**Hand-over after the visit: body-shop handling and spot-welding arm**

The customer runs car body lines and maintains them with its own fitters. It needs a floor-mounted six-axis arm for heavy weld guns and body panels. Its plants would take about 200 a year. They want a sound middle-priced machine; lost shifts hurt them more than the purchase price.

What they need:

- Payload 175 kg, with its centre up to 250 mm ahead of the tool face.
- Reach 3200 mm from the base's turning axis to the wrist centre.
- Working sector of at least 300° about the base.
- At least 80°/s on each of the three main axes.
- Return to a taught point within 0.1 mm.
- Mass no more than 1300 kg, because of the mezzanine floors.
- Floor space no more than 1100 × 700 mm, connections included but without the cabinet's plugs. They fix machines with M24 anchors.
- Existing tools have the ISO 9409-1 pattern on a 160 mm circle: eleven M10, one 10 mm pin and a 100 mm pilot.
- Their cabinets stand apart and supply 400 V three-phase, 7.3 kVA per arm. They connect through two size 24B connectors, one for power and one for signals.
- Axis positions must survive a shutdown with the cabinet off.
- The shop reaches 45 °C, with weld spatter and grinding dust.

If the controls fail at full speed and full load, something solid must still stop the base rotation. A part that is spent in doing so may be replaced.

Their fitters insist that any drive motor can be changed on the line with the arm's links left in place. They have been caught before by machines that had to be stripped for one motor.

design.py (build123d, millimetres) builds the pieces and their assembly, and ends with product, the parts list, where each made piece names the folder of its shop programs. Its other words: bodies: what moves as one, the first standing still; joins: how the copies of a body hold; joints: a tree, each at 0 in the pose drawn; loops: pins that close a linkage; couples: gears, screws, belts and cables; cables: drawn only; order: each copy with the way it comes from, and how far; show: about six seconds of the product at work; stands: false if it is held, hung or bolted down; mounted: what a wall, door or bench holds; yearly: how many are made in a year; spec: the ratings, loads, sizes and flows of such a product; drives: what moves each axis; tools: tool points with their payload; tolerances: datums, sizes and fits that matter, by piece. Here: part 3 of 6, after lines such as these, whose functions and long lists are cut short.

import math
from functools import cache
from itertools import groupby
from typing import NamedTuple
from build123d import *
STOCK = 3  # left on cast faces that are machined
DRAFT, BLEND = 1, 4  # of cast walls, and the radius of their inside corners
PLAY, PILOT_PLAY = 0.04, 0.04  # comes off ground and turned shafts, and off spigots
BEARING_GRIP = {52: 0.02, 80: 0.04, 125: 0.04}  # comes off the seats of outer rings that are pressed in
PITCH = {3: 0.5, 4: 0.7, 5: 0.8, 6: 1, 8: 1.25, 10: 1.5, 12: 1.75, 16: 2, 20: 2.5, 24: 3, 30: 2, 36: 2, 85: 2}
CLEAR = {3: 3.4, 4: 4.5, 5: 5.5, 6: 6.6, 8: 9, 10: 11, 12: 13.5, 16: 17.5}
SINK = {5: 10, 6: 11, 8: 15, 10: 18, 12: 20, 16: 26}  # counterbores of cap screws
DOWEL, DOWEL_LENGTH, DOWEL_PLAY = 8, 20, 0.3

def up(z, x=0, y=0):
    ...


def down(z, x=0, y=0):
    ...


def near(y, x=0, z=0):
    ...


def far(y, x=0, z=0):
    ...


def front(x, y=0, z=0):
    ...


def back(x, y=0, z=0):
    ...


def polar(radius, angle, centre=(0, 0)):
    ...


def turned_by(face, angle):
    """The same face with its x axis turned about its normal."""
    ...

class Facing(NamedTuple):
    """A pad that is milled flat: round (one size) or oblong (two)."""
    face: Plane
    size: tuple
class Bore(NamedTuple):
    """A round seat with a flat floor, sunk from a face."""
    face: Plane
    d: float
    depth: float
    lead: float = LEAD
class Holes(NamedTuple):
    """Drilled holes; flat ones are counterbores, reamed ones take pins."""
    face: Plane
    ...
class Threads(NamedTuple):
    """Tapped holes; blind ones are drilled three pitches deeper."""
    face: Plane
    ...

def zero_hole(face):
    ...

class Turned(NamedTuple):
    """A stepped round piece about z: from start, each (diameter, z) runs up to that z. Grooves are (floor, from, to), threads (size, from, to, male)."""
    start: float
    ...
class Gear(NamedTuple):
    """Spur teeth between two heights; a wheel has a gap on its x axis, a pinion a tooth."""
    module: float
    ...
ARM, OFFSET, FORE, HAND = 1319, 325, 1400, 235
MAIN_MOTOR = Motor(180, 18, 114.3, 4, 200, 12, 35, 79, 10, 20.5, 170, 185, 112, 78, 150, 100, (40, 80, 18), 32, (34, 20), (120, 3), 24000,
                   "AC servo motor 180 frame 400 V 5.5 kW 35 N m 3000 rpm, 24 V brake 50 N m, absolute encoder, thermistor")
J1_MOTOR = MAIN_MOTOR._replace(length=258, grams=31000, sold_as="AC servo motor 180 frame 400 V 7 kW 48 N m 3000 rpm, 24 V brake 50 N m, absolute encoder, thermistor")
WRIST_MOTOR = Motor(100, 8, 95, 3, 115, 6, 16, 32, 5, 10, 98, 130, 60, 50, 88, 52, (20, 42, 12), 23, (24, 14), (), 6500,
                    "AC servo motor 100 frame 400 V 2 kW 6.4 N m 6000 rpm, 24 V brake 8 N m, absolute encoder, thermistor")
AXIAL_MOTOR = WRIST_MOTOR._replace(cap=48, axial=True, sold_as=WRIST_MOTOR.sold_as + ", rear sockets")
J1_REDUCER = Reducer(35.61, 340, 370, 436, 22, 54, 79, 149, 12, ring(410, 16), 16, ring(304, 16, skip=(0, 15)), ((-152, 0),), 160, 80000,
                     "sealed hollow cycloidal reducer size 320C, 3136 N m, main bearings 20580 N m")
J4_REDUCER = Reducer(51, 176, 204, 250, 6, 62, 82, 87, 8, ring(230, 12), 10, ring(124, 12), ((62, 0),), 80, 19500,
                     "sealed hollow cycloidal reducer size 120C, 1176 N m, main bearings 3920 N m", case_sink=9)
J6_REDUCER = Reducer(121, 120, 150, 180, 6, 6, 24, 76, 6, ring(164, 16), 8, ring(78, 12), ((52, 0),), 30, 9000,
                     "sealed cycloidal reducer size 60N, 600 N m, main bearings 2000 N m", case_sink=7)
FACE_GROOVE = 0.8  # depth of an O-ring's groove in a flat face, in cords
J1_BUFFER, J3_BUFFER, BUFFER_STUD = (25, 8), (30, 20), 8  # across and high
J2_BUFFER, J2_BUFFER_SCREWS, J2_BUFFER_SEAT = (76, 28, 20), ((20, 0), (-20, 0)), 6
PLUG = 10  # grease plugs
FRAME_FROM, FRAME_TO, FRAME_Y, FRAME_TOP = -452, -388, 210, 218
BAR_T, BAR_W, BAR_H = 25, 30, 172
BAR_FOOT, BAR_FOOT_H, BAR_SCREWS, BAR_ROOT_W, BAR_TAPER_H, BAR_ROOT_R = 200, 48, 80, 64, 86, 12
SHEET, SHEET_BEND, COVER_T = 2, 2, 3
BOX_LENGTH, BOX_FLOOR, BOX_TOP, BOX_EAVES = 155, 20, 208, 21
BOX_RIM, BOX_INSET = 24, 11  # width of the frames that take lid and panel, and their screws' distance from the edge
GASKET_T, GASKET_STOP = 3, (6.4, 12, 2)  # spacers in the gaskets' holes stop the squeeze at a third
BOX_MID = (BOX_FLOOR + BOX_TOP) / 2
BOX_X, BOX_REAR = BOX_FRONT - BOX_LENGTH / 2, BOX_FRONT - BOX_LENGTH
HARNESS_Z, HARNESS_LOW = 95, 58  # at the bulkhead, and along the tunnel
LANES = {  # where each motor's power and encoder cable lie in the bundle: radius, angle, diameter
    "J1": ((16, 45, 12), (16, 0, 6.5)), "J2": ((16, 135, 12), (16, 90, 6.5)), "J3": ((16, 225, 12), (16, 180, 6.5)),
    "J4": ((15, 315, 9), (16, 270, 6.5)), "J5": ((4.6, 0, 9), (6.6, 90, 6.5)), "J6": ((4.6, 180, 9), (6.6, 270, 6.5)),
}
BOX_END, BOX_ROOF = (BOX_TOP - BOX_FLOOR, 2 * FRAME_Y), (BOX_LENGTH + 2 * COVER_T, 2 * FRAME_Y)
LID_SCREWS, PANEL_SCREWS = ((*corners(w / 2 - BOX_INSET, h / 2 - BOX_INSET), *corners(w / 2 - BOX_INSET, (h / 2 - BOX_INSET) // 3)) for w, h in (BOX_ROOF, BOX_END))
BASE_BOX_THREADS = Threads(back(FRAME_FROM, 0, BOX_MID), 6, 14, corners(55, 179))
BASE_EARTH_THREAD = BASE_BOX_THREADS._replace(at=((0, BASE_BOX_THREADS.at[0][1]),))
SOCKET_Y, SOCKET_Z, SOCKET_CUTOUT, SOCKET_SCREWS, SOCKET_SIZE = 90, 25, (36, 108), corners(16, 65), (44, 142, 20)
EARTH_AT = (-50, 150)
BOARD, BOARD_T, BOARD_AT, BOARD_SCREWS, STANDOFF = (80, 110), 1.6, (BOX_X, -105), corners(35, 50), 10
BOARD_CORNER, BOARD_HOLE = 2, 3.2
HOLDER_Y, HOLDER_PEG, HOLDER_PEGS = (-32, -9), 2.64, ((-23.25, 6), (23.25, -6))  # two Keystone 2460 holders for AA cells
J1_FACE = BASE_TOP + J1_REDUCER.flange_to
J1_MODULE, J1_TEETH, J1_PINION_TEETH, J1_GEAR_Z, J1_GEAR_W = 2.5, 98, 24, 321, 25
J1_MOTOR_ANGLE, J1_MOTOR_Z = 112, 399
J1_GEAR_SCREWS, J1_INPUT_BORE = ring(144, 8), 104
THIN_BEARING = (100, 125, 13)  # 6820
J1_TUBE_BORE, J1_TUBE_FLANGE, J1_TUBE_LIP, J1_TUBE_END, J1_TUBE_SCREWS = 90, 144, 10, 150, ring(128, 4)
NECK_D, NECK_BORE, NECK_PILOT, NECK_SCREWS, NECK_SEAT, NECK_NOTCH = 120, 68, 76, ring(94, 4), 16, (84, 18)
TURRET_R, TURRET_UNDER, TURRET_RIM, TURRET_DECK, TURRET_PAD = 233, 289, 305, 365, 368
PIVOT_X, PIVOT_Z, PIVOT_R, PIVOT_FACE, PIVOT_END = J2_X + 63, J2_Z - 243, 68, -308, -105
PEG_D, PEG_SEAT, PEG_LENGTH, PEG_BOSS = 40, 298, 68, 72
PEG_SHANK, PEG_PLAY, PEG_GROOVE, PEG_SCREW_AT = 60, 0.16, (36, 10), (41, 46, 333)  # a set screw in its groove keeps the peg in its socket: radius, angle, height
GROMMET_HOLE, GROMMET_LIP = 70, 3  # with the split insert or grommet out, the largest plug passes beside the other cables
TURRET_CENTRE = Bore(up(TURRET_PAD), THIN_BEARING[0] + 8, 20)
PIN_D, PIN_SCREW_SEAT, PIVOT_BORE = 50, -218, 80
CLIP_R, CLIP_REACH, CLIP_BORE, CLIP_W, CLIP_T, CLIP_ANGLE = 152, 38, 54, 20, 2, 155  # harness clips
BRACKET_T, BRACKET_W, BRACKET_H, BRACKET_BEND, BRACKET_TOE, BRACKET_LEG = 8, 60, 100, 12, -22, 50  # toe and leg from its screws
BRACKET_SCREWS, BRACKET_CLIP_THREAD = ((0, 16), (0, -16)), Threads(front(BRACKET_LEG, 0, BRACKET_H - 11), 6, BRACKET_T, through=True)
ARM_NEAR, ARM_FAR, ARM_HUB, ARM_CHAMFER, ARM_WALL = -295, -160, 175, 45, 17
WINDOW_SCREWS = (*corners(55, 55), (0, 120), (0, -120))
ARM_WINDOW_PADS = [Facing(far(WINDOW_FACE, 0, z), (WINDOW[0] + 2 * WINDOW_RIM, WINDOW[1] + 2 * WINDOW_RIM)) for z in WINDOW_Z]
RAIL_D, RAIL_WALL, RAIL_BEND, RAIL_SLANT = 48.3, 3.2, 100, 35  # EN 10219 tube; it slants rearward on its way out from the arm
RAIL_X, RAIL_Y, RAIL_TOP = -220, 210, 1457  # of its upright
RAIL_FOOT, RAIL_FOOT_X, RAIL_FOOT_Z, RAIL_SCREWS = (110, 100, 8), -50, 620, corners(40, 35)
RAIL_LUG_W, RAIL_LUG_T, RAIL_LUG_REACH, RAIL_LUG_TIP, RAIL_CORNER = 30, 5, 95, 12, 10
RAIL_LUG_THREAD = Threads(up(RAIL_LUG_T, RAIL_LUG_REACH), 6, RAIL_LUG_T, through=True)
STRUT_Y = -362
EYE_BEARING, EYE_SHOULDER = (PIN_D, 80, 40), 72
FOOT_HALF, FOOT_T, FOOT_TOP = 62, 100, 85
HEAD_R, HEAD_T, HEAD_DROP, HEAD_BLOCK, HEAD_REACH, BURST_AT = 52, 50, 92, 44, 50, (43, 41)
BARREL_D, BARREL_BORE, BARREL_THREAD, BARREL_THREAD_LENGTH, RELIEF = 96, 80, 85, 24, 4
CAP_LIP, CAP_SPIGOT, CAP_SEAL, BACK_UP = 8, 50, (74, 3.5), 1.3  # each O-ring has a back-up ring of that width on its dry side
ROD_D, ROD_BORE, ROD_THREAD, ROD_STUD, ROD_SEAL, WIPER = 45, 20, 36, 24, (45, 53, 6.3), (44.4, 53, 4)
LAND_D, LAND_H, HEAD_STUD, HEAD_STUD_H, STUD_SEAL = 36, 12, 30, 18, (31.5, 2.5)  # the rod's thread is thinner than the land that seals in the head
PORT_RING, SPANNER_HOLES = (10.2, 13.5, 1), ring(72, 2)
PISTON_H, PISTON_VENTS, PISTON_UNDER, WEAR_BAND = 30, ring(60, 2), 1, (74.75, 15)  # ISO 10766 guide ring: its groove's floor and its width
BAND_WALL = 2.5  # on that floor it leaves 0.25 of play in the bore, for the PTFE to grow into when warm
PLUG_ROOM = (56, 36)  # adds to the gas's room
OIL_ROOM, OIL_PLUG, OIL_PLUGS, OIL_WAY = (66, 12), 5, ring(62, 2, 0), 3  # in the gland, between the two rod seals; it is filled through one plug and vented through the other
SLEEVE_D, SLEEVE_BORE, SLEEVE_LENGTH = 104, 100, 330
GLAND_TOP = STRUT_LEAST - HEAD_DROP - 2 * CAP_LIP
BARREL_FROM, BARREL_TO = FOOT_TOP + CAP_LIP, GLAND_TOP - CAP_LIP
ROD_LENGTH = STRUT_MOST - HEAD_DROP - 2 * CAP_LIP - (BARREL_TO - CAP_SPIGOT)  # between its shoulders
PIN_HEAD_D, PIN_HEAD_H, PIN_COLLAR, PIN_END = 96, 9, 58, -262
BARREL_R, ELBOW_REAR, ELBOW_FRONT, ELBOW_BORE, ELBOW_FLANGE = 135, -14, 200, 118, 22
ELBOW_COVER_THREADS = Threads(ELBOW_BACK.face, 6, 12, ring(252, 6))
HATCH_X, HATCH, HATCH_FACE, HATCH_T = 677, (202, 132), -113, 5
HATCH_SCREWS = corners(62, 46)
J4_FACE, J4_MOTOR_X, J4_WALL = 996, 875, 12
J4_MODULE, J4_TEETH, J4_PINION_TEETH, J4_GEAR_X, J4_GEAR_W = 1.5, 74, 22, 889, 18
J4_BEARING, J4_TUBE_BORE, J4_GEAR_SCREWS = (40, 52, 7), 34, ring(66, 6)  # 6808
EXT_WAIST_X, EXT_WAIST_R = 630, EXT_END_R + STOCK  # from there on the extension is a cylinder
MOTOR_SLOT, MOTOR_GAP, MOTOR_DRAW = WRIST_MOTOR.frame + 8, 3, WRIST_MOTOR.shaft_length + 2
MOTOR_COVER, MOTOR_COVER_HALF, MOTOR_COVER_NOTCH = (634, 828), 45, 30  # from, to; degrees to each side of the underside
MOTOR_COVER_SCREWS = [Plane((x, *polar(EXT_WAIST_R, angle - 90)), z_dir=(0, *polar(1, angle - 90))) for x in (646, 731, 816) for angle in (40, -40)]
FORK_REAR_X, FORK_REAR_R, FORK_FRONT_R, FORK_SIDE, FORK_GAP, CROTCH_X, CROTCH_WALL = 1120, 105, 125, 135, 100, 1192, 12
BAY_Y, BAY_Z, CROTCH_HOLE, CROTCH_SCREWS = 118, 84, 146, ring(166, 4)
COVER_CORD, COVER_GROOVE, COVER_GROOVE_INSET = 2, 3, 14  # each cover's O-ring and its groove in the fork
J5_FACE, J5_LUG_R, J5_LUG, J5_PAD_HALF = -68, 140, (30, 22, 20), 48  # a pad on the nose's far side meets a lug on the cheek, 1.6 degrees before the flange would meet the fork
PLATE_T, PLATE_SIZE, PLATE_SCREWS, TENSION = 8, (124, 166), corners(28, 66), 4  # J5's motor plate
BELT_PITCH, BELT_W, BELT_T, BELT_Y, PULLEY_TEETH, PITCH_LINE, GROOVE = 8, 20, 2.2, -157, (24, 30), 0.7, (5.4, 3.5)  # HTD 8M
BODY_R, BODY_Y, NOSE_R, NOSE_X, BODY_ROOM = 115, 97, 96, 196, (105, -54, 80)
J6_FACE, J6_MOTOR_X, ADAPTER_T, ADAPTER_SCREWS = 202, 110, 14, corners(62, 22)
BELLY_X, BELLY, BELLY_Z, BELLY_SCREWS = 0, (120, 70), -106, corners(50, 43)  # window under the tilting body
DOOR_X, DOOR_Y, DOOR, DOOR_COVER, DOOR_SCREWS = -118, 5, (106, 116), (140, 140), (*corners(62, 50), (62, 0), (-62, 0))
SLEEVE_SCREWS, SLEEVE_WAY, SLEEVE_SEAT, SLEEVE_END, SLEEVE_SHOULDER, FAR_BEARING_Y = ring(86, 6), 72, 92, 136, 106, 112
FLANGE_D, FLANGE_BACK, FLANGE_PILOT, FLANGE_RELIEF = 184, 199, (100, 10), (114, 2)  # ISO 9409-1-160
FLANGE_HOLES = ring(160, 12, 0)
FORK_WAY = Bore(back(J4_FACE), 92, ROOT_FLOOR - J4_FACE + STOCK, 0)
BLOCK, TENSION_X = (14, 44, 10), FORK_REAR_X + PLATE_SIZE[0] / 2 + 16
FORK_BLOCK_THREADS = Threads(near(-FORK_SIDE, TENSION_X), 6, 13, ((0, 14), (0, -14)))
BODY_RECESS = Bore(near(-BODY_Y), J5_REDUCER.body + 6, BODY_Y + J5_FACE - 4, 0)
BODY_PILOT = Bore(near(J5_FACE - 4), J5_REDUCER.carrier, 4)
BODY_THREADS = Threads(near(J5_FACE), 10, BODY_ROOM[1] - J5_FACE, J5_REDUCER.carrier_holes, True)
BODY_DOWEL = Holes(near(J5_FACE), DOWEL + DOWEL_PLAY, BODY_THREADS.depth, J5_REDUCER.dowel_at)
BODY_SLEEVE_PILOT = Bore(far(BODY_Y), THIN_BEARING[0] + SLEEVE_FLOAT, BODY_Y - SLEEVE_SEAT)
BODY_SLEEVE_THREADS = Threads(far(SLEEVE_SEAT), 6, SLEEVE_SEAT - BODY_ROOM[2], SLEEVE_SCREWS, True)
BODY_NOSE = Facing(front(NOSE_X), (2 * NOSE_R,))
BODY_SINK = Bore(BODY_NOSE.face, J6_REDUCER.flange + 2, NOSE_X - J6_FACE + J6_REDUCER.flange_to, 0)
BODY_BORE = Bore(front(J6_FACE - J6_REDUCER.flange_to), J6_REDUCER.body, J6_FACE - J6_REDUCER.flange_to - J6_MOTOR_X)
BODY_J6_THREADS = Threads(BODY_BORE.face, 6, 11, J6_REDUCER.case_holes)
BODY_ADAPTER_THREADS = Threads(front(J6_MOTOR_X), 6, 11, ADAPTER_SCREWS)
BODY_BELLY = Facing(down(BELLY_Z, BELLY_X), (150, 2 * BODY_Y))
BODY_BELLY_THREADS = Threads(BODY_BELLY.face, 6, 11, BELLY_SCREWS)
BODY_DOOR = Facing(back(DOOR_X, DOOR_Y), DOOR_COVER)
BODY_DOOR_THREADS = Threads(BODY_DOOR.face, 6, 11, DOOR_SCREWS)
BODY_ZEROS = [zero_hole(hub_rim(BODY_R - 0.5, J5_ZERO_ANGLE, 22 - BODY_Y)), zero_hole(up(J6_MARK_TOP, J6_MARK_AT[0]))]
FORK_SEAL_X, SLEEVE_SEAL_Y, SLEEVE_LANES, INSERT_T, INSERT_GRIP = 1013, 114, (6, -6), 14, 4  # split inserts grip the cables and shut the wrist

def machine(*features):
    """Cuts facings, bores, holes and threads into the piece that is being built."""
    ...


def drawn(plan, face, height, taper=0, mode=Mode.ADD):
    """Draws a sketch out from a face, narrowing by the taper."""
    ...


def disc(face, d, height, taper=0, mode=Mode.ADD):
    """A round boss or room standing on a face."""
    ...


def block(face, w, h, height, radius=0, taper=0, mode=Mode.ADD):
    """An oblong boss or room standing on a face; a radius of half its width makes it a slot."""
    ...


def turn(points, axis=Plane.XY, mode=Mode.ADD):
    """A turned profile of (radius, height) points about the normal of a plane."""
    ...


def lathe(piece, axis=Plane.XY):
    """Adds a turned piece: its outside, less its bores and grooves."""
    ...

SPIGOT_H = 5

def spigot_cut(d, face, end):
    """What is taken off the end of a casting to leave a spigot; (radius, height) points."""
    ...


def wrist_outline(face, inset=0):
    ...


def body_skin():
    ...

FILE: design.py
@cache
def body_room():
    r, near_y, far_y = BODY_ROOM
    with BuildPart() as room:
        disc(far(near_y), 2 * r, far_y - near_y)
        block(down(BELLY_Z + 20), 300, 300, 40, mode=Mode.SUBTRACT)
        block(back(J6_MOTOR_X + 10, (near_y + far_y - 6) / 2), WRIST_MOTOR.frame + 8, far_y - near_y - 6, 80, 6)
        wide, narrow, seat = BODY_SINK.d / 2 - STOCK, BODY_BORE.d / 2 - STOCK, BODY_BORE.face.origin.X + STOCK
        turn([(0, J6_MOTOR_X + STOCK), (narrow, J6_MOTOR_X + STOCK), (narrow, seat), (wide, seat), (wide, NOSE_X + 20), (0, NOSE_X + 20)], front(0))
        disc(near(J5_FACE - 4 - STOCK), BODY_RECESS.d - 2 * STOCK, 40)
        disc(far(far_y - 5), SLEEVE_WAY, 40)
        block(down(-60, BELLY_X), *BELLY, 70, 20)
        block(back(-60, DOOR_Y), *DOOR, 70, 8)
    return room.part


def make_tilting_body():
    with BuildPart() as body:
        add(body_skin())
        add(body_room(), mode=Mode.SUBTRACT)
        machine(BODY_RECESS, BODY_PILOT, BODY_THREADS, BODY_DOWEL, BODY_SLEEVE_PILOT, BODY_SLEEVE_THREADS)
        machine(BODY_NOSE, BODY_SINK, BODY_BORE, BODY_J6_THREADS, BODY_ADAPTER_THREADS, BODY_BELLY, BODY_BELLY_THREADS, BODY_DOOR, BODY_DOOR_THREADS, *BODY_ZEROS)
    return body.part


# ================================================================ Gears and pulleys
BACKLASH, PRESSURE_ANGLE, KEY_PLAY, SET_SCREW = 0.1, 20, 0.3, {MAIN_MOTOR.shaft: (6, 8), WRIST_MOTOR.shaft: (4, 6)}
J1_WHEEL = Gear(J1_MODULE, J1_TEETH, J1_GEAR_Z, J1_GEAR_Z + J1_GEAR_W, True)
J4_WHEEL = Gear(J4_MODULE, J4_TEETH, 0, J4_GEAR_W, True)
J1_PINION = Gear(J1_MODULE, J1_PINION_TEETH, J1_MOTOR_Z - J1_WHEEL.high - 1, J1_MOTOR.shaft_length + 1)
J4_PINION = Gear(J4_MODULE, J4_PINION_TEETH, J4_GEAR_X - J4_MOTOR_X - 1, WRIST_MOTOR.shaft_length)
GEAR_PILOT = 2  # a wheel sits so deep on its reducer's input
END_WASHER = (13, 45, 4)  # a screw in the shaft's end clamps J1's pinion to the shoulder through it


def wheel_blank(gear, pilot, bearing, below):
    """A bearing seat on one side, the pilot of the reducer's input on the other."""
    seat, way = (bearing[1] - BEARING_GRIP[bearing[1]], bearing[2]), (bearing[1] - (bearing[1] - bearing[0]) // 4 - 1, gear.high - gear.low - bearing[2] - GEAR_PILOT)
    rows = [(pilot, GEAR_PILOT), way, seat][::1 if below else -1]
    return Turned(gear.low, ((gear.tip, gear.high),), tuple((d, gear.low + sum(h for _, h in rows[:k + 1])) for k, (d, _) in enumerate(rows)))


def pinion_blank(gear, motor, hub):
    return Turned(motor.spigot_h + 1, ((hub, gear.low), (gear.tip, gear.high)), ((motor.shaft, gear.high),))


def set_screw_hole(blank, z, depth=0):
    """A radial thread opposite the keyway, sunk so deep under the outside."""
    d, shaft = next(size for size, end in blank.outside if end > z), blank.inside[0][0]
    return Threads(back(depth - d / 2, 0, z), SET_SCREW[shaft][0], (d - shaft) / 2 - depth, through=True)


J1_WHEEL_BLANK = wheel_blank(J1_WHEEL, J1_REDUCER.input, THIN_BEARING, True)
J1_WHEEL_BOLTS = Holes(up(J1_WHEEL.high), CLEAR[6], J1_GEAR_W - GEAR_PILOT, J1_GEAR_SCREWS)
J1_WHEEL_SINKS = Holes(up(J1_WHEEL.high), SINK[6], 8, J1_GEAR_SCREWS, "flat")
J4_WHEEL_BLANK = wheel_blank(J4_WHEEL, J4_REDUCER.input, J4_BEARING, False)
J4_WHEEL_BOLTS = Holes(down(0), CLEAR[5], J4_GEAR_W - GEAR_PILOT, J4_GEAR_SCREWS)
J4_WHEEL_SINKS = Holes(down(0), SINK[5], 6, J4_GEAR_SCREWS, "flat")
J1_PINION_BLANK, J4_PINION_BLANK = pinion_blank(J1_PINION, J1_MOTOR, 52), pinion_blank(J4_PINION, WRIST_MOTOR, 28)
J1_PINION_SCREW, J4_PINION_SCREW = set_screw_hole(J1_PINION_BLANK, 24), set_screw_hole(J4_PINION_BLANK, 8.5)


def cut_teeth(gear):
    """Cuts involute gaps into the blank that is being built."""
    m, pitch_r, alpha = gear.module, gear.module * gear.teeth / 2, math.radians(PRESSURE_ANGLE)
    base, root, tip = pitch_r * math.cos(alpha), pitch_r - 1.25 * m, pitch_r + 1.1 * m

    def flank(r):
        roll = math.acos(min(base / r, 1))
        return polar(r, math.degrees((math.pi * m / 2 + BACKLASH) / (2 * pitch_r) - math.tan(alpha) + alpha + math.tan(roll) - roll))

    low = max(base, root + 0.35 * m)
    side = [flank(low + (tip - low) * k / 5) for k in range(6)]
    with BuildSketch(up(gear.low)) as gap:
        with BuildLine():
            foot = (root, side[0][1] - 0.25 * m)
            Spline(*side)
            Spline(*((x, -y) for x, y in side))
            RadiusArc(foot, side[0], (side[0][0] - root) * 1.2)
            RadiusArc((side[0][0], -side[0][1]), (root, -foot[1]), (side[0][0] - root) * 1.2)
            Line(foot, (root, -foot[1]))
            Polyline(side[-1], (tip + m, 0), (side[-1][0], -side[-1][1]))
        make_face()
    extrude([Rot(0, 0, 360 * (k + 0.5 * (not gear.wheel)) / gear.teeth) * gap.sketch.face() for k in range(gear.teeth)], gear.high - gear.low, dir=(0, 0, 1), mode=Mode.SUBTRACT)


def cut_keyway(motor, low, high):
    """DIN 6885 keyway toward +x."""
    block(up(low, (motor.key_top + KEY_PLAY) / 2), motor.key_top + KEY_PLAY, motor.key, high - low, mode=Mode.SUBTRACT)


def make_j1_wheel():
    with BuildPart() as wheel:
        lathe(J1_WHEEL_BLANK)
        machine(J1_WHEEL_BOLTS, J1_WHEEL_SINKS)
        cut_teeth(J1_WHEEL)
    return wheel.part


def make_j4_wheel():
    with BuildPart() as wheel:
        lathe(J4_WHEEL_BLANK)
        machine(J4_WHEEL_BOLTS, J4_WHEEL_SINKS)
        cut_teeth(J4_WHEEL)
    return wheel.part


def make_j1_pinion():
    with BuildPart() as pinion:
        lathe(J1_PINION_BLANK)
        cut_keyway(J1_MOTOR, 0, J1_PINION.high)
        machine(J1_PINION_SCREW)
        cut_teeth(J1_PINION)
    return pinion.part


def make_j4_pinion():
    with BuildPart() as pinion:
        lathe(J4_PINION_BLANK)
        cut_keyway(WRIST_MOTOR, 0, J4_PINION.high)
        machine(J4_PINION_SCREW)
        cut_teeth(J4_PINION)
    return pinion.part


PULLEY_TIPS = [round(teeth * BELT_PITCH / math.pi - 2 * PITCH_LINE, 1) for teeth in PULLEY_TEETH]
PULLEY_W, PULLEY_RIM, PULLEY_FLANGE, PULLEY_HUB = BELT_W + 2, 8, 2, (28, -BELT_Y - BELT_W / 2 - 3 - FORK_SIDE - WRIST_MOTOR.spigot_h - 1)
PULLEY_BLANKS = [Turned(-PULLEY_FLANGE - hub, (*([(PULLEY_HUB[0], -PULLEY_FLANGE)] if hub else []), (round(tip) + PULLEY_RIM, 0), (tip, PULLEY_W)), ((WRIST_MOTOR.shaft, PULLEY_W),))
                 for tip, hub in zip(PULLEY_TIPS, (PULLEY_HUB[1], 0))]
PULLEY_SCREWS = [set_screw_hole(blank, PULLEY_W / 2, tip / 2 - 18) for blank, tip in zip(PULLEY_BLANKS, PULLEY_TIPS)]
PULLEY_WAYS = [Holes(back(-tip / 2, 0, PULLEY_W / 2), CLEAR[4], tip / 2 - 18, kind="blind") for tip in PULLEY_TIPS]


def pulley(k):
    """Its teeth stand on one flange, at z = 0, so that the belt goes on from the side."""
    width, depth = GROOVE
    with BuildPart() as part:
        lathe(PULLEY_BLANKS[k])
        with BuildSketch():
            with PolarLocations(PULLEY_TIPS[k] / 2, PULLEY_TEETH[k]):
                SlotOverall(2 * depth, width)
        extrude(amount=PULLEY_W, mode=Mode.SUBTRACT)
        cut_keyway(WRIST_MOTOR, PULLEY_BLANKS[k].start, PULLEY_W)
        machine(PULLEY_WAYS[k], PULLEY_SCREWS[k])
    return part.part


def make_motor_pulley():
    return pulley(0)


def make_reducer_pulley():
    return pulley(1)


# ================================================================ Turned and milled pieces of the joints
PRESS = 0.06
J1_TUBE = Turned(J1_TUBE_END, ((THIN_BEARING[0] - PLAY, J1_WHEEL.high + 0.5), (TURRET_CENTRE.d - PILOT_PLAY, TURRET_PAD), (J1_TUBE_FLANGE, TURRET_PAD + J1_TUBE_LIP)), ((J1_TUBE_BORE, TURRET_PAD + J1_TUBE_LIP),))
J1_TUBE_BOLTS = Holes(up(TURRET_PAD + J1_TUBE_LIP), CLEAR[5], J1_TUBE_LIP, J1_TUBE_SCREWS)
J4_TUBE = Turned(J4_MOTOR_X, ((J4_BEARING[0] + PRESS, J4_MOTOR_X + J4_WALL), (J4_BEARING[0] + 3, J4_GEAR_X - 0.5), (J4_BEARING[0] - PLAY, J4_FACE)), ((J4_TUBE_BORE, J4_FACE),))
CIRCLIP = (96.5, 110, 3)  # DIN 471
CIRCLIP_Y = FAR_BEARING_Y + THIN_BEARING[2]
SLEEVE = Turned(SLEEVE_SEAT, ((THIN_BEARING[0] - PILOT_PLAY, BODY_Y + 0.5), (SLEEVE_SHOULDER, FAR_BEARING_Y), (THIN_BEARING[0] - PLAY / 2, SLEEVE_END)), ((SLEEVE_WAY, SLEEVE_END),), ((CIRCLIP[0], CIRCLIP_Y, CIRCLIP_Y + CIRCLIP[2] + 0.15),))
SLEEVE_BOLTS = Holes(up(SLEEVE_END), 7, SLEEVE_END - SLEEVE_SEAT, SLEEVE_SCREWS)
ADAPTER = Turned(J6_MOTOR_X, ((J6_REDUCER.body - PILOT_PLAY, J6_MOTOR_X + ADAPTER_T),), ((WRIST_MOTOR.spigot, J6_MOTOR_X + 4), (J6_REDUCER.input + 10, J6_MOTOR_X + ADAPTER_T)))

ADAPTER_BOLTS = Holes(up(J6_MOTOR_X + ADAPTER_T), CLEAR[6], ADAPTER_T, ADAPTER_SCREWS)
ADAPTER_SINKS = Holes(ADAPTER_BOLTS.face, SINK[6], 7, ADAPTER_SCREWS, "flat")
ADAPTER_THREADS = Threads(ADAPTER_BOLTS.face, 6, ADAPTER_T, WRIST_MOTOR.holes, True)
FLANGE_FLOOR = HAND - FLANGE_RELIEF[1] - FLANGE_PILOT[1]
FLANGE = Turned(FLANGE_BACK, ((FLANGE_D, HAND),), ((J6_REDUCER.carrier, J6_FACE), (0, FLANGE_FLOOR), (FLANGE_PILOT[0], HAND - FLANGE_RELIEF[1]), (FLANGE_RELIEF[0], HAND)))
FLANGE_THREADS = Threads(up(HAND), 10, 18, FLANGE_HOLES[1:])
FLANGE_PIN = Holes(up(HAND), 10, 14, FLANGE_HOLES[:1], "reamed")
FLANGE_BOLTS = Holes(up(FLANGE_FLOOR), CLEAR[8], FLANGE_FLOOR - J6_FACE, J6_REDUCER.carrier_holes)
FLANGE_SINKS = Holes(up(FLANGE_FLOOR), SINK[8], 10, J6_REDUCER.carrier_holes, "flat")
FLANGE_DOWEL = Holes(down(J6_FACE), DOWEL + DOWEL_PLAY, 12, J6_REDUCER.dowel_at, "blind")
FLANGE_ZERO = zero_hole(front(FLANGE_D / 2, 0, FLANGE_BACK + 8))
PEG = Turned(-PEG_SHANK, ((PEG_D - PEG_PLAY, PEG_LENGTH),), grooves=((PEG_GROOVE[0], *(PEG_SEAT - PEG_SCREW_AT[2] + way * PEG_GROOVE[1] / 2 for way in (-1, 1))),))
NECK_PLATE, NECK_CORNER = J1_MOTOR_Z - J1_MOTOR.flange, 12
NECK_FACE = Facing(up(J1_MOTOR_Z), (J1_MOTOR.frame, J1_MOTOR.frame))
NECK_SPIGOT = Bore(up(J1_MOTOR_Z), J1_MOTOR.spigot, J1_MOTOR.spigot_h + 1)
NECK_WAY = Bore(up(J1_MOTOR_Z - NECK_SPIGOT.depth), NECK_BORE, J1_MOTOR_Z - TURRET_PAD + SPIGOT_H - NECK_SPIGOT.depth, 0)
NECK_BOLTS = Holes(NECK_WAY.face, CLEAR[10], NECK_WAY.depth - SPIGOT_H, NECK_SCREWS)
NECK_SINKS = Holes(NECK_WAY.face, SINK[10], NECK_BOLTS.depth - NECK_SEAT, NECK_SCREWS, "flat")
NECK_THREADS = Threads(up(J1_MOTOR_Z), J1_MOTOR.screw, J1_MOTOR.flange, J1_MOTOR.holes, True)
BLOCK_BOLTS = Holes(up(BLOCK[2]), CLEAR[6], BLOCK[2], FORK_BLOCK_THREADS.at)
BLOCK_THREAD = Threads(front(BLOCK[0] / 2, 0, PLATE_T / 2 + 0.5), 5, BLOCK[0], through=True)


def make_j1_cable_tube():
    with BuildPart() as tube:
        lathe(J1_TUBE)
        machine(J1_TUBE_BOLTS)
    return tube.part


def make_j4_cable_tube():
    with BuildPart() as tube:
        lathe(J4_TUBE)
    return tube.part


def make_support_sleeve():
    with BuildPart() as sleeve:
        lathe(SLEEVE)
        machine(SLEEVE_BOLTS)
    return sleeve.part


def make_j6_adapter():
    with BuildPart() as adapter:
        lathe(ADAPTER)
        machine(ADAPTER_BOLTS, ADAPTER_SINKS, ADAPTER_THREADS)
    return adapter.part


def make_tool_flange():
    """ISO 9409-1-160-11-M10."""
    with BuildPart() as flange:
        lathe(FLANGE)
        machine(FLANGE_THREADS, FLANGE_PIN, FLANGE_BOLTS, FLANGE_SINKS, FLANGE_DOWEL, FLANGE_ZERO)
    return flange.part


def make_stop_peg():
    with BuildPart() as peg:
        lathe(PEG)
    return peg.part


@cache
def flange_skin():
    with BuildPart() as skin:
        block(up(NECK_PLATE), J1_MOTOR.frame, J1_MOTOR.frame, J1_MOTOR.flange + STOCK, NECK_CORNER, DRAFT)
        disc(down(NECK_PLATE), NECK_D, NECK_PLATE - TURRET_PAD + STOCK, DRAFT)
        fillet(skin.edges().filter_by_position(Axis.Z, NECK_PLATE - 0.1, NECK_PLATE + 0.1).sort_by(SortBy.LENGTH)[-1], 3)
        for angle in range(0, 360, 90):  # the plate is cut back between the motor's screws
            block(turned_by(up(NECK_PLATE, *polar(J1_MOTOR.frame / 2, angle)), angle), 2 * NECK_NOTCH[1], NECK_NOTCH[0], J1_MOTOR.flange + STOCK, 12, -DRAFT, Mode.SUBTRACT)
        disc(down(TURRET_PAD - STOCK), NECK_PILOT + 2 * STOCK + 1, SPIGOT_H, 5)
        for side in (up, down):
            disc(side(NECK_PLATE), NECK_BORE - 2 * STOCK - 2, 22, -2, Mode.SUBTRACT)
    return skin.part


def make_j1_motor_flange():
    with BuildPart() as flange:
        add(flange_skin())
        turn(spigot_cut(NECK_PILOT, TURRET_PAD, TURRET_PAD - SPIGOT_H), mode=Mode.SUBTRACT)
        machine(NECK_FACE, NECK_SPIGOT, NECK_WAY, NECK_BOLTS, NECK_SINKS, NECK_THREADS)
    return flange.part


def make_tension_block():
    with BuildPart() as part:
        block(up(0), *BLOCK)
        machine(BLOCK_BOLTS, BLOCK_THREAD)
    return part.part


# ================================================================ Balancer: a plunger strut of 2.0 l, charged with nitrogen to 180 bar at 20 C
# Leaning out slowly raises that, as a real gas, to 232 bar, 37 kN and 9.1 kN m at J2. A fast full stroke reaches 275 bar, and from 55 C 320 bar and 51 kN: 71 % of the burst disc's 450.
# The strut stands rod up, so its oil lies in the gland: 22 ml wet the rod, the bronze land and both seals in every pose. The piston runs on a PTFE band, which needs none.
def o_ring_groove(d, seal, middle, inside=False):
    """Squeezes the cord by 18 %."""
    cord = seal[1]
    return (round(d + (1 if inside else -1) * 1.64 * cord, 1), middle - round(0.68 * cord, 1), middle + round(0.68 * cord, 1))


def backed_groove(d, seal, middle, way):
    """An O-ring's groove, widened toward that way for a back-up ring."""
    floor, low, high = o_ring_groove(d, seal, middle)
    return floor, low - BACK_UP * (way < 0), high + BACK_UP * (way > 0)


def male_thread(size, tip, shoulder):
    """A thread up to a shoulder, and its relief."""
    end = shoulder + math.copysign(RELIEF, tip - shoulder)
    return (size, *sorted((tip, end)), True), (size - 1.5 * PITCH[size], *sorted((end, shoulder)))


SLIDE_PLAY = 0.08
PLUG_SEAL_Z, GLAND_SEAL_Z, ROD_SEAL_Z, WIPER_Z = BARREL_FROM + CAP_SPIGOT - 10, BARREL_TO - CAP_SPIGOT + 10, (BARREL_TO - 38, BARREL_TO - 3), GLAND_TOP - 2.5 - WIPER[2]
OIL_TOP = BARREL_TO - 12
PLUG_GROOVE, GLAND_GROOVE = backed_groove(BARREL_BORE, CAP_SEAL, PLUG_SEAL_Z, -1), backed_groove(BARREL_BORE, CAP_SEAL, GLAND_SEAL_Z, 1)
PLUG_THREADS = (male_thread(ROD_THREAD, FOOT_TOP - ROD_STUD, FOOT_TOP), male_thread(BARREL_THREAD, BARREL_FROM + BARREL_THREAD_LENGTH, BARREL_FROM))
BARREL_PLUG = Turned(FOOT_TOP - ROD_STUD, ((ROD_THREAD, FOOT_TOP), (BARREL_D, BARREL_FROM), (BARREL_THREAD, BARREL_FROM + BARREL_THREAD_LENGTH), (BARREL_BORE - SLIDE_PLAY, BARREL_FROM + CAP_SPIGOT)),
                     ((0, BARREL_FROM + CAP_SPIGOT - PLUG_ROOM[1]), (PLUG_ROOM[0], BARREL_FROM + CAP_SPIGOT)), (*(relief for _, relief in PLUG_THREADS), PLUG_GROOVE), tuple(thread for thread, _ in PLUG_THREADS))
GLAND_THREAD = male_thread(BARREL_THREAD, BARREL_TO - BARREL_THREAD_LENGTH, BARREL_TO)
GLAND = Turned(BARREL_TO - CAP_SPIGOT, ((BARREL_BORE - SLIDE_PLAY, BARREL_TO - BARREL_THREAD_LENGTH), (BARREL_THREAD, BARREL_TO), (BARREL_D, GLAND_TOP)), ((ROD_D, GLAND_TOP),),
               (GLAND_THREAD[1], GLAND_GROOVE, *((ROD_SEAL[1], z - ROD_SEAL[2] - 0.7, z) for z in ROD_SEAL_Z), (OIL_ROOM[0], OIL_TOP - OIL_ROOM[1], OIL_TOP), (WIPER[1], WIPER_Z, WIPER_Z + WIPER[2])), GLAND_THREAD[:1])
PLUG_HOLES, GLAND_HOLES = (Holes(face, 6, 5, SPANNER_HOLES, "blind") for face in (down(FOOT_TOP), up(GLAND_TOP)))  # for a pin spanner
GLAND_OIL_THREADS, GLAND_OIL_WAYS = Threads(up(GLAND_TOP), OIL_PLUG, 8, OIL_PLUGS), Holes(up(GLAND_TOP), OIL_WAY, GLAND_TOP - OIL_TOP, OIL_PLUGS)
BARREL_MOUTHS = (BARREL_FROM + BARREL_THREAD_LENGTH + 2, BARREL_TO - BARREL_THREAD_LENGTH - 2)
BARREL = Turned(BARREL_FROM, ((BARREL_D, BARREL_TO),), ((BARREL_THREAD, BARREL_MOUTHS[0] + RELIEF), (BARREL_BORE, BARREL_MOUTHS[1] - RELIEF), (BARREL_THREAD, BARREL_TO)),
                ((BARREL_THREAD + 0.6, BARREL_MOUTHS[0], BARREL_MOUTHS[0] + RELIEF), (BARREL_THREAD + 0.6, BARREL_MOUTHS[1] - RELIEF, BARREL_MOUTHS[1])),
                ((BARREL_THREAD, BARREL_FROM, BARREL_MOUTHS[0], False), (BARREL_THREAD, BARREL_MOUTHS[1], BARREL_TO, False)))
BAND_GROOVE = (WEAR_BAND[0], *(-PISTON_H / 2 + way * (WEAR_BAND[1] / 2 + 0.1) for way in (-1, 1)))
PISTON = Turned(-PISTON_H, ((BARREL_BORE - PISTON_UNDER, 0),), ((ROD_THREAD, 0),), (BAND_GROOVE,), ((ROD_THREAD, -PISTON_H, 0, False),))
PISTON_HOLES = Holes(up(0), 6, PISTON_H, PISTON_VENTS)  # a pin spanner in these vents holds the rod while the head is tightened, before the barrel is plugged
HEAD_SEAT = ROD_LENGTH + 2 * CAP_LIP  # along the rod, from its lower shoulder
PISTON_THREAD = male_thread(ROD_THREAD, -ROD_STUD, 0)
ROD_TIP, STUD_SEAL_Z = HEAD_SEAT + LAND_H + HEAD_STUD_H, HEAD_SEAT + 7
STUD_THREAD, STUD_GROOVE = male_thread(HEAD_STUD, ROD_TIP, HEAD_SEAT + LAND_H), backed_groove(LAND_D, STUD_SEAL, STUD_SEAL_Z, -1)
ROD = Turned(-ROD_STUD, ((ROD_THREAD, 0), (ROD_D - SLIDE_PLAY, ROD_LENGTH), (LAND_D - PLAY, HEAD_SEAT + LAND_H), (HEAD_STUD, ROD_TIP)), ((ROD_BORE, ROD_TIP),),
             (PISTON_THREAD[1], STUD_GROOVE, STUD_THREAD[1]), (PISTON_THREAD[0], STUD_THREAD[0]))
SLEEVE_CAP = Turned(ROD_LENGTH, ((SLEEVE_BORE - 0.2, ROD_LENGTH + CAP_LIP), (SLEEVE_D, HEAD_SEAT)), ((LAND_D + 0.2, HEAD_SEAT),))
EYE_OUT = PIVOT_FACE - STRUT_Y  # along a pin, from its boss to the middle of the eye
PIN = Turned(PIVOT_FACE - PIN_END, ((PIN_D - PLAY / 2, EYE_OUT + EYE_BEARING[2] / 2), (PIN_COLLAR, EYE_OUT + FOOT_T / 2 + 1), (PIN_HEAD_D, EYE_OUT + FOOT_T / 2 + 1 + PIN_HEAD_H)))
PIN_THREAD = Threads(down(PIN.start), 16, 26)
SPACER = Turned(0, ((PIN_COLLAR, EYE_OUT - EYE_BEARING[2] / 2),), ((PIN_D + 0.2, EYE_OUT - EYE_BEARING[2] / 2),))


def eye_bores(face_y, back_y):
    """The bearing goes in from the arm's side, down to a shoulder."""
    return Bore(far(face_y), EYE_BEARING[1] - BEARING_GRIP[EYE_BEARING[1]], face_y + EYE_BEARING[2] / 2), Bore(near(back_y), EYE_SHOULDER, -back_y - EYE_BEARING[2] / 2, 0)


FOOT_BORES, HEAD_BORES = eye_bores(FOOT_T / 2, -FOOT_T / 2), eye_bores(HEAD_T / 2, -HEAD_T / 2)
FOOT_THREAD = Threads(up(FOOT_TOP), ROD_THREAD, ROD_STUD + 4)
HEAD_SEAL_SEAT = Bore(down(-HEAD_DROP), LAND_D, LAND_H + 1, 1.2)
HEAD_THREAD = Threads(HEAD_SEAL_SEAT.face.offset(-HEAD_SEAL_SEAT.depth), HEAD_STUD, HEAD_STUD_H + 3)
GAS_Z, GAS_D = -HEAD_DROP + LAND_H + HEAD_STUD_H + 4, 7
# Four ports, each on a copper ring: the charging valve and the gauge look rearward into the open, the burst disc downward, and a screw plug shuts the cross way
HEAD_PORTS = dict(valve=Threads(back(-HEAD_R, BURST_AT[1], GAS_Z), PLUG, 12), gauge=Threads(back(-HEAD_R, 0, GAS_Z), PLUG, 12),
                  burst=Threads(down(-HEAD_DROP, BURST_AT[0], BURST_AT[1]), PLUG, 12), plug=Threads(near(-HEAD_T / 2, 0, GAS_Z), PLUG, 11, through=True))
HEAD_GAS_WAYS = [Holes(HEAD_PORTS[port].face, GAS_D, depth, kind="blind")
                 for port, depth in (("valve", HEAD_R + BURST_AT[0] + 1), ("gauge", HEAD_R - 10), ("burst", GAS_Z + HEAD_DROP + 1), ("plug", HEAD_T / 2 + BURST_AT[1] + 1))]


def make_balancer_foot():
    with BuildPart() as foot:
        disc(near(FOOT_T / 2), 2 * FOOT_HALF, FOOT_T)
        block(up(0), 2 * FOOT_HALF, FOOT_T, FOOT_TOP)
        machine(*FOOT_BORES, FOOT_THREAD)
    return foot.part


def make_balancer_head():
    with BuildPart() as head:
        disc(near(HEAD_T / 2), 2 * HEAD_R, HEAD_T)
        block(down(0), 2 * HEAD_R, HEAD_T, HEAD_DROP)
        block(up(-HEAD_DROP, 0, HEAD_REACH / 2), 2 * HEAD_R, HEAD_REACH, HEAD_BLOCK)
        machine(*HEAD_BORES, HEAD_SEAL_SEAT, HEAD_THREAD, *HEAD_PORTS.values(), *HEAD_GAS_WAYS)
    return head.part


def turned(piece, *features):
    with BuildPart() as part:
        lathe(piece)
        machine(*features)
    return part.part


def make_barrel_plug():
    return turned(BARREL_PLUG, PLUG_HOLES)


def make_barrel():
    return turned(BARREL)


def make_gland():
    return turned(GLAND, GLAND_HOLES, GLAND_OIL_THREADS, GLAND_OIL_WAYS)


def make_piston():
    return turned(PISTON, PISTON_HOLES)


def make_rod():
    return turned(ROD)


def make_sleeve_cap():
    return turned(SLEEVE_CAP)


def make_dust_sleeve():
    with BuildPart() as sleeve:
        with BuildSketch():
            Circle(SLEEVE_D / 2)
            Circle(SLEEVE_BORE / 2, mode=Mode.SUBTRACT)
        extrude(amount=SLEEVE_LENGTH)
    return sleeve.part


def make_balancer_pin():
    return turned(PIN, PIN_THREAD)


def make_pin_spacer():
    return turned(SPACER)


# ================================================================ Sheet and plate; each flat piece lies on z = 0
CLINCH_HOLE, STANDOFF_HOLE = 8.7, 4.2
CROTCH_COVER, BELLY_COVER = (184, 168), (132, 102)
BAR_BOLTS = Holes(Plane((0, BAR_FOOT_H, BAR_T / 2), x_dir=(1, 0, 0), z_dir=(0, 1, 0)), CLEAR[16], BAR_FOOT_H, ((BAR_SCREWS, 0), (-BAR_SCREWS, 0)))
BAR_THREAD = Threads(front(BAR_W / 2, BAR_H - J1_BUFFER[0] / 2 - 1.5, BAR_T / 2), BUFFER_STUD, BAR_W, through=True)
HATCH_SINK = (11.4, 3.2)  # ISO 10642 M5
SOCKETS = ((SOCKET_Z, SOCKET_Y), (SOCKET_Z, -SOCKET_Y))
STANDOFFS = tuple((BOARD_AT[0] + x, BOARD_AT[1] + y) for x, y in BOARD_SCREWS)


def pierce(d, points):
    with Locations(*points):
        Circle(d / 2, mode=Mode.SUBTRACT)


def make_window_cover():
    with BuildPart() as cover:
        with BuildSketch():
            SlotOverall(*ARM_WINDOW_PADS[0].size[::-1], rotation=90)
            pierce(CLEAR[6], WINDOW_SCREWS)
        extrude(amount=COVER_T)
    return cover.part


def make_elbow_cover():
    with BuildPart() as cover:
        with BuildSketch():
            Circle(BARREL_R - 1.5)
            pierce(CLEAR[6], ELBOW_COVER_THREADS.at)
            pierce(GROMMET_HOLE, [(0, 0)])
        extrude(amount=COVER_T)
    return cover.part


def make_hatch_cover():
    d, depth = HATCH_SINK
    with BuildPart() as cover:
        with BuildSketch():
            RectangleRounded(*HATCH, HATCH[1] / 2 - 9)
        extrude(amount=HATCH_T)
        with Locations(*(Pos(x, y, HATCH_T) for x, y in HATCH_SCREWS)):
            CounterSinkHole(CLEAR[5] / 2, d / 2, counter_sink_angle=90)
    return cover.part


MOTOR_COVER_BOLTS = [Holes(face.offset(SHEET), CLEAR[5], SHEET) for face in MOTOR_COVER_SCREWS]
MOTOR_NOTCH_X = J4_MOTOR_X - AXIAL_MOTOR.length - MOTOR_GAP / 2


def make_motor_cover():
    """Rolled to the forearm, in whose frame it lies; it reaches forward on both sides of the motor's body."""
    rear, fore = MOTOR_COVER
    with BuildPart() as cover:
        for start, half, thickness, mode in ((rear, MOTOR_COVER_HALF, SHEET, Mode.ADD), (MOTOR_NOTCH_X, MOTOR_COVER_NOTCH, 2 * SHEET, Mode.SUBTRACT)):
            with BuildSketch(Plane.XZ.rotated((-half, 0, 0))):
                with Locations(((start + fore) / 2, -EXT_WAIST_R - SHEET / 2)):
                    Rectangle(fore - start, thickness)
            revolve(axis=Axis.X, revolution_arc=2 * half, mode=mode)
        machine(*MOTOR_COVER_BOLTS)
    return cover.part


def make_crotch_cover():
    with BuildPart() as cover:
        with BuildSketch():
            Circle(CROTCH_COVER[0] / 2)
            Rectangle(*CROTCH_COVER, mode=Mode.INTERSECT)
            pierce(CLEAR[6], CROTCH_SCREWS)
        extrude(amount=COVER_T)
    return cover.part


def make_belly_cover():
    with BuildPart() as cover:
        with BuildSketch():
            RectangleRounded(*BELLY_COVER, 14)
            pierce(CLEAR[6], BELLY_SCREWS)
        extrude(amount=COVER_T)
    return cover.part


def make_j6_cover():
    with BuildPart() as cover:
        with BuildSketch():
            RectangleRounded(*DOOR_COVER, 12)
            pierce(CLEAR[6], DOOR_SCREWS)
        extrude(amount=COVER_T)
    return cover.part


PLATE_THREADS = Threads(up(PLATE_T), WRIST_MOTOR.screw, PLATE_T, WRIST_MOTOR.holes, True)
PLATE_BORE = Bore(up(PLATE_T), WRIST_MOTOR.spigot, PLATE_T, 0)


def make_j5_motor_plate():
    with BuildPart() as plate:
        with BuildSketch():
            Circle(PLATE_SIZE[1] / 2)
            Rectangle(*PLATE_SIZE, mode=Mode.INTERSECT)
            with Locations(*PLATE_SCREWS):
                SlotCenterToCenter(2 * TENSION, CLEAR[6], mode=Mode.SUBTRACT)
        extrude(amount=PLATE_T)
        machine(PLATE_BORE, PLATE_THREADS)
    return plate.part


def make_stop_bar():
    with BuildPart() as bar:
        with BuildSketch() as outline:
            half = [(BAR_FOOT / 2, 0), (BAR_FOOT / 2, BAR_FOOT_H), (BAR_ROOT_W / 2, BAR_FOOT_H), (BAR_W / 2, BAR_FOOT_H + BAR_TAPER_H), (BAR_W / 2, BAR_H)]
            Polygon(*half, *((-x, y) for x, y in reversed(half)), align=None)
            fillet(outline.vertices().filter_by(lambda v: abs(v.X) < BAR_ROOT_W and v.Y < BAR_H - 1), BAR_ROOT_R)
        extrude(amount=BAR_T)
        machine(BAR_BOLTS, BAR_THREAD)
    return bar.part


def folded(face, points, length, thickness=SHEET, bend=SHEET_BEND):
    """Sheet of one thickness, bent along the corners of its middle line."""
    with BuildPart() as strip:
        with BuildSketch(face):
            with BuildLine():
                FilletPolyline(*points, radius=bend + thickness / 2)
            trace(line_width=thickness)
        extrude(amount=length, dir=face.z_dir)
    return strip.part


def make_harness_bracket():
    knee = (BRACKET_LEG - BRACKET_T / 2, BRACKET_T / 2)
    angle = folded(near(BRACKET_W / 2), [(BRACKET_TOE, knee[1]), knee, (knee[0], BRACKET_H)], BRACKET_W, BRACKET_T, BRACKET_BEND)
    with BuildPart() as bracket:
        add(angle)
        machine(Holes(up(BRACKET_T), CLEAR[8], BRACKET_T, BRACKET_SCREWS), BRACKET_CLIP_THREAD)
    return bracket.part


RAIL_CORNERS = (Vector(RAIL_FOOT_X, ARM_FAR + RAIL_FOOT[2], RAIL_FOOT_Z), Vector(RAIL_FOOT_X, RAIL_Y - (RAIL_FOOT_X - RAIL_X) / math.tan(math.radians(RAIL_SLANT)), RAIL_FOOT_Z),
                Vector(RAIL_X, RAIL_Y, RAIL_FOOT_Z), Vector(RAIL_X, RAIL_Y, RAIL_TOP))


def make_harness_rail():
    with BuildPart() as rail:
        with BuildLine():
            FilletPolyline(*RAIL_CORNERS, radius=RAIL_BEND)
        with BuildSketch(far(RAIL_CORNERS[0].Y, RAIL_FOOT_X, RAIL_FOOT_Z)):
            Circle(RAIL_D / 2)
            Circle(RAIL_D / 2 - RAIL_WALL, mode=Mode.SUBTRACT)
        sweep()
    return rail.part


def make_rail_foot():
    with BuildPart() as foot:
        with BuildSketch():
            RectangleRounded(*RAIL_FOOT[:2], RAIL_CORNER)
            pierce(CLEAR[8], RAIL_SCREWS)
        extrude(amount=RAIL_FOOT[2])
    return foot.part


@cache
def make_rail_lug():
    """It stands out from the tube, whose axis is its y axis."""
    with BuildPart() as lug:
        with BuildSketch() as plan:
            with Locations((RAIL_D / 2, 0)):
                Rectangle(RAIL_LUG_REACH + RAIL_LUG_TIP - RAIL_D / 2, RAIL_LUG_W, align=(Align.MIN, Align.CENTER))
            fillet(plan.vertices().group_by(Axis.X)[-1], RAIL_CORNER)
        extrude(amount=RAIL_LUG_T)
        machine(RAIL_LUG_THREAD)
    return lug.part


def make_connector_box():
    """A trough; the bulkhead and two frames are welded on."""
    half = [(FRAME_Y - SHEET / 2, BOX_FLOOR + SHEET / 2), (FRAME_Y - SHEET / 2, BOX_TOP)]
    trough = folded(Plane.YZ.offset(BOX_REAR), [*((-y, z) for y, z in reversed(half)), *half], BOX_LENGTH)
    with BuildPart() as box:
        add(trough)
        machine(Holes(up(BOX_FLOOR + SHEET), STANDOFF_HOLE, SHEET, STANDOFFS))
    return box.part


def make_bulkhead():
    """Parts the box from the base and holds the harness in its seal."""
    with BuildPart() as bulkhead:
        with BuildSketch():
            RectangleRounded(*BOX_END, 2)
            pierce(CLEAR[6], [*BASE_BOX_THREADS.at, *BASE_EARTH_THREAD.at])
            pierce(GROMMET_HOLE, [(HARNESS_Z - BOX_MID, 0)])
        extrude(amount=COVER_T)
    return bulkhead.part


def rim(size, d, holes, thickness):
    """A flat frame round an opening of the box."""
    with BuildPart() as part:
        with BuildSketch():
            RectangleRounded(*size, 2)
            RectangleRounded(*(side - 2 * BOX_RIM for side in size), 3, mode=Mode.SUBTRACT)
            pierce(d, holes)
        extrude(amount=thickness)
    return part.part


def make_top_frame():
    return rim(BOX_ROOF, CLINCH_HOLE, LID_SCREWS, COVER_T)


def make_rear_frame():
    return rim(BOX_END, CLINCH_HOLE, PANEL_SCREWS, COVER_T)


def make_lid_gasket():
    return rim(BOX_ROOF, GASKET_STOP[1], LID_SCREWS, GASKET_T)


def make_panel_gasket():
    return rim(BOX_END, GASKET_STOP[1], PANEL_SCREWS, GASKET_T)


def make_box_lid():
    with BuildPart() as lid:
        with BuildSketch():
            with Locations((BOX_ROOF[0] / 2 - 0.5, 0)):
                RectangleRounded(BOX_ROOF[0] + BOX_EAVES, BOX_ROOF[1], 2, align=(Align.MAX, Align.CENTER))
            pierce(CLEAR[6], LID_SCREWS)
        extrude(amount=SHEET)
    return lid.part


def make_connector_panel():
    with BuildPart() as panel:
        with BuildSketch():
            RectangleRounded(*BOX_END, 2)
            with Locations(*SOCKETS):
                RectangleRounded(*SOCKET_CUTOUT, 2, mode=Mode.SUBTRACT)
                pierce(CLEAR[4], SOCKET_SCREWS)
            pierce(CLEAR[6], [*PANEL_SCREWS, EARTH_AT])
        extrude(amount=SHEET)
    return panel.part


def make_battery_board():
    with BuildPart() as board:
        with BuildSketch():
            RectangleRounded(*BOARD, BOARD_CORNER)
            pierce(BOARD_HOLE, BOARD_SCREWS)
            pierce(HOLDER_PEG, [(x, y + row) for row in HOLDER_Y for x, y in HOLDER_PEGS])
        extrude(amount=BOARD_T)
    return board.part


# ================================================================ Bought parts, drawn simply
HEADS = {3: 5.5, 4: 7, 5: 8.5, 6: 10, 8: 13, 10: 16, 12: 18, 16: 24}  # ISO 4762; a head is as high as its thread is thick
KEYS = {3: 2.5, 4: 3, 5: 4, 6: 5, 8: 6, 10: 8, 12: 10, 16: 14}
KEY_UNDER = 0.02  # DIN 6885 keys for reversing drives: h9 in P9, drawn with their most play
SOCKET_BASE, SOCKET_NECK, SOCKET_THREAD = 3, 6, 9

J1_INPUT_END, J4_INPUT_END = J1_GEAR_Z + GEAR_PILOT - J1_FACE, J4_FACE - J4_GEAR_X - J4_GEAR_W + GEAR_PILOT
J5_SHOULDER = J5_FACE - BELT_Y - PULLEY_W / 2
CLIP_D = CLIP_BORE + 2 * CLIP_T
CLIP_MIDDLE = CLIP_D / 2 + 0.5


def hex_socket(top, across, depth):
    with BuildSketch() as plan:
        RegularPolygon(across / 2, 6, major_radius=False)
    drawn(plan.sketch, down(top), depth, mode=Mode.SUBTRACT)


def face_groove(face, seal):
    """For an O-ring between two flat faces."""
    bore, cord = seal
    turn([(bore / 2 - 0.5, 0), (bore / 2 - 0.5, -FACE_GROOVE * cord), (bore / 2 + cord + 0.6, -FACE_GROOVE * cord), (bore / 2 + cord + 0.6, 0)], face, Mode.SUBTRACT)


@cache
def make_screw(standard, d, length):
    """Cap, button, countersunk, pan or set screw, with its bearing face at z = 0."""
    r = d / 2
    head = {"ISO4762": [(r, 0), (HEADS[d] / 2, 0), (HEADS[d] / 2, 0.9 * d), (HEADS[d] / 2 - 0.1 * d, d)],
            "ISO7380": [(r, 0), (0.875 * d, 0), (0.875 * d, 0.08 * d), (0.72 * d, 0.33 * d), (0.36 * d, 0.55 * d)],
            "ISO7045": [(r, 0), (0.93 * d, 0), (0.93 * d, 0.36 * d), (0.53 * d, 0.8 * d)],
            "ISO10642": [(r, -0.62 * d), (1.12 * d, 0)], "ISO4026": [(r, 0)]}[standard]
    with BuildPart() as screw:
        turn([(0, -length), (r - 0.5, -length), (r, 0.5 - length), *head, (0, head[-1][1])])
        hex_socket(head[-1][1], KEYS[d] if standard == "ISO4762" else 0.6 * KEYS[d], d / 2)
    return screw.part


@cache
def make_nut(d):
    with BuildPart() as nut:
        with BuildSketch():
            RegularPolygon(HEADS[d] / 2, 6, major_radius=False)
            Circle(d / 2, mode=Mode.SUBTRACT)
        extrude(amount={4: 3.2, 6: 5.2}[d])
    return nut.part


@cache
def make_collar(bore, outside, height):
    """A washer, a standoff or any plain ring."""
    with BuildPart() as collar:
        turn([(bore / 2, 0), (outside / 2, 0), (outside / 2, height), (bore / 2, height)])
    return collar.part


@cache
def make_clinch_nut():
    with BuildPart() as nut:
        turn([(3, -0.9), (CLINCH_HOLE / 2, -0.9), (CLINCH_HOLE / 2, 0), (5.5, 0), (5.5, 4), (3, 4)])
    return nut.part


@cache
def make_dowel():
    return turned(Turned(0, ((DOWEL, DOWEL_LENGTH),)))


@cache
def make_o_ring(bore, cord):
    with BuildPart() as seal:
        Torus((bore + cord) / 2, cord / 2)
    return seal.part


@cache
def make_cover_o_ring():
    path = wrist_outline(up(0), COVER_GROOVE_INSET).wire()
    with BuildPart() as seal:
        with BuildSketch(Plane(path @ 0, z_dir=path % 0)):
            Circle(COVER_CORD / 2)
        sweep(path=path)
    return seal.part


@cache
def make_lip_seal(bore, outside, width):
    r, big = bore / 2, outside / 2
    with BuildPart() as seal:
        turn([(big, 0), (big, width), (r + 1, width), (r, width / 3), (r + 2, width / 3), (r + 2.5, width - 2), (big - 2, width - 2), (big - 2, 0)])
    return seal.part


@cache
def make_rod_seal():
    """A U-cup with its heel on z = 0; its lips are drawn free, and the gas spreads them."""
    r, big, width, lip = ROD_SEAL[0] / 2, ROD_SEAL[1] / 2, ROD_SEAL[2], 0.4
    with BuildPart() as seal:
        turn([(r, 0), (big, 0), (big, width / 2), (big + lip, width - 1), (big - 0.8, width), ((r + big) / 2, width / 2), (r + 0.8, width), (r - lip, width - 1), (r, width / 2)])
    return seal.part


def make_wear_band():
    with BuildPart() as band:
        add(make_collar(WEAR_BAND[0], WEAR_BAND[0] + 2 * BAND_WALL, WEAR_BAND[1]))
        block(up(0, BARREL_BORE / 2), 10, 3, WEAR_BAND[1], mode=Mode.SUBTRACT)
    return band.part


def make_wiper():
    lip, big, width = WIPER[0] / 2, WIPER[1] / 2, WIPER[2]
    with BuildPart() as wiper:
        turn([(lip + 1, 0), (big, 0), (big, width), (lip, width), (lip + 1, width / 2)])
    return wiper.part


@cache
def make_bearing_ring(size, outer):
    """The rolling elements are drawn as a rib of the inner ring."""
    (d, big, width), third = size, 0.3 * (size[1] - size[0])
    low, high, gap = 0.25 * width, 0.75 * width, PLAY / 2 * outer
    race = [(d / 2 + third / 2 + outer * (big - d - 2 * third) / 2, 0), (d / 2 + third / 2 + outer * (big - d - 2 * third) / 2, low - gap), (big / 2 - third / 4 + gap, low - gap)]
    seat, c = (big if outer else d) / 2, 0.5 * (-1 if outer else 1)
    with BuildPart() as part:
        turn([(seat + c, 0), *race, *((r, width - z) for r, z in reversed(race)), (seat + c, width), (seat, width - 0.5), (seat, 0.5)])
    return part.part


def make_circlip():
    with BuildPart() as clip:
        add(make_collar(*CIRCLIP))
        block(up(0, CIRCLIP[0] / 2), 30, 8, CIRCLIP[2], mode=Mode.SUBTRACT)
    return clip.part


@cache
def make_buffer(d, height):
    with BuildPart() as buffer:
        disc(up(0), d, height, 4)
        disc(down(0), BUFFER_STUD, BUFFER_STUD + 3)
    return buffer.part


BLOCK_BUFFER_SINKS = Holes(up(J2_BUFFER[2]), SINK[6], J2_BUFFER[2] - J2_BUFFER_SEAT, J2_BUFFER_SCREWS, "flat")


@cache
def make_block_buffer():
    with BuildPart() as buffer:
        block(up(0), *J2_BUFFER, 3)
        machine(BLOCK_BUFFER_SINKS, Holes(up(J2_BUFFER[2]), CLEAR[6], J2_BUFFER[2], J2_BUFFER_SCREWS))
    return buffer.part


def lane_holes(face, depth, axes):
    """A hole for each cable of those motors, in a face that looks back along the harness."""
    return [Holes(face, d, depth, (polar(radius, 90 - angle),)) for axis in axes for radius, angle, d in LANES[axis]]


def make_grommet(*axes):
    """Grips and seals each cable where the harness passes a cover."""
    r, lip = GROMMET_HOLE / 2, GROMMET_LIP
    with BuildPart() as grommet:
        turn([(0, -lip), (r + lip / 2, -lip), (r + lip, 0), (r, 0), (r, COVER_T), (r + lip, COVER_T), (r + lip, COVER_T + lip), (0, COVER_T + lip)])
        machine(*lane_holes(up(COVER_T + lip), COVER_T + 2 * lip, axes))
    return grommet.part


def make_fork_insert():
    return turned(Turned(0, ((FORK_WAY.d + INSERT_GRIP, INSERT_T),)), *lane_holes(up(INSERT_T), INSERT_T, ("J5", "J6")))


def make_sleeve_insert():
    return turned(Turned(0, ((SLEEVE_WAY + INSERT_GRIP, INSERT_T),)), *(Holes(up(INSERT_T), d, INSERT_T, ((x, 0),)) for x, (*_, d) in zip(SLEEVE_LANES, LANES["J6"])))
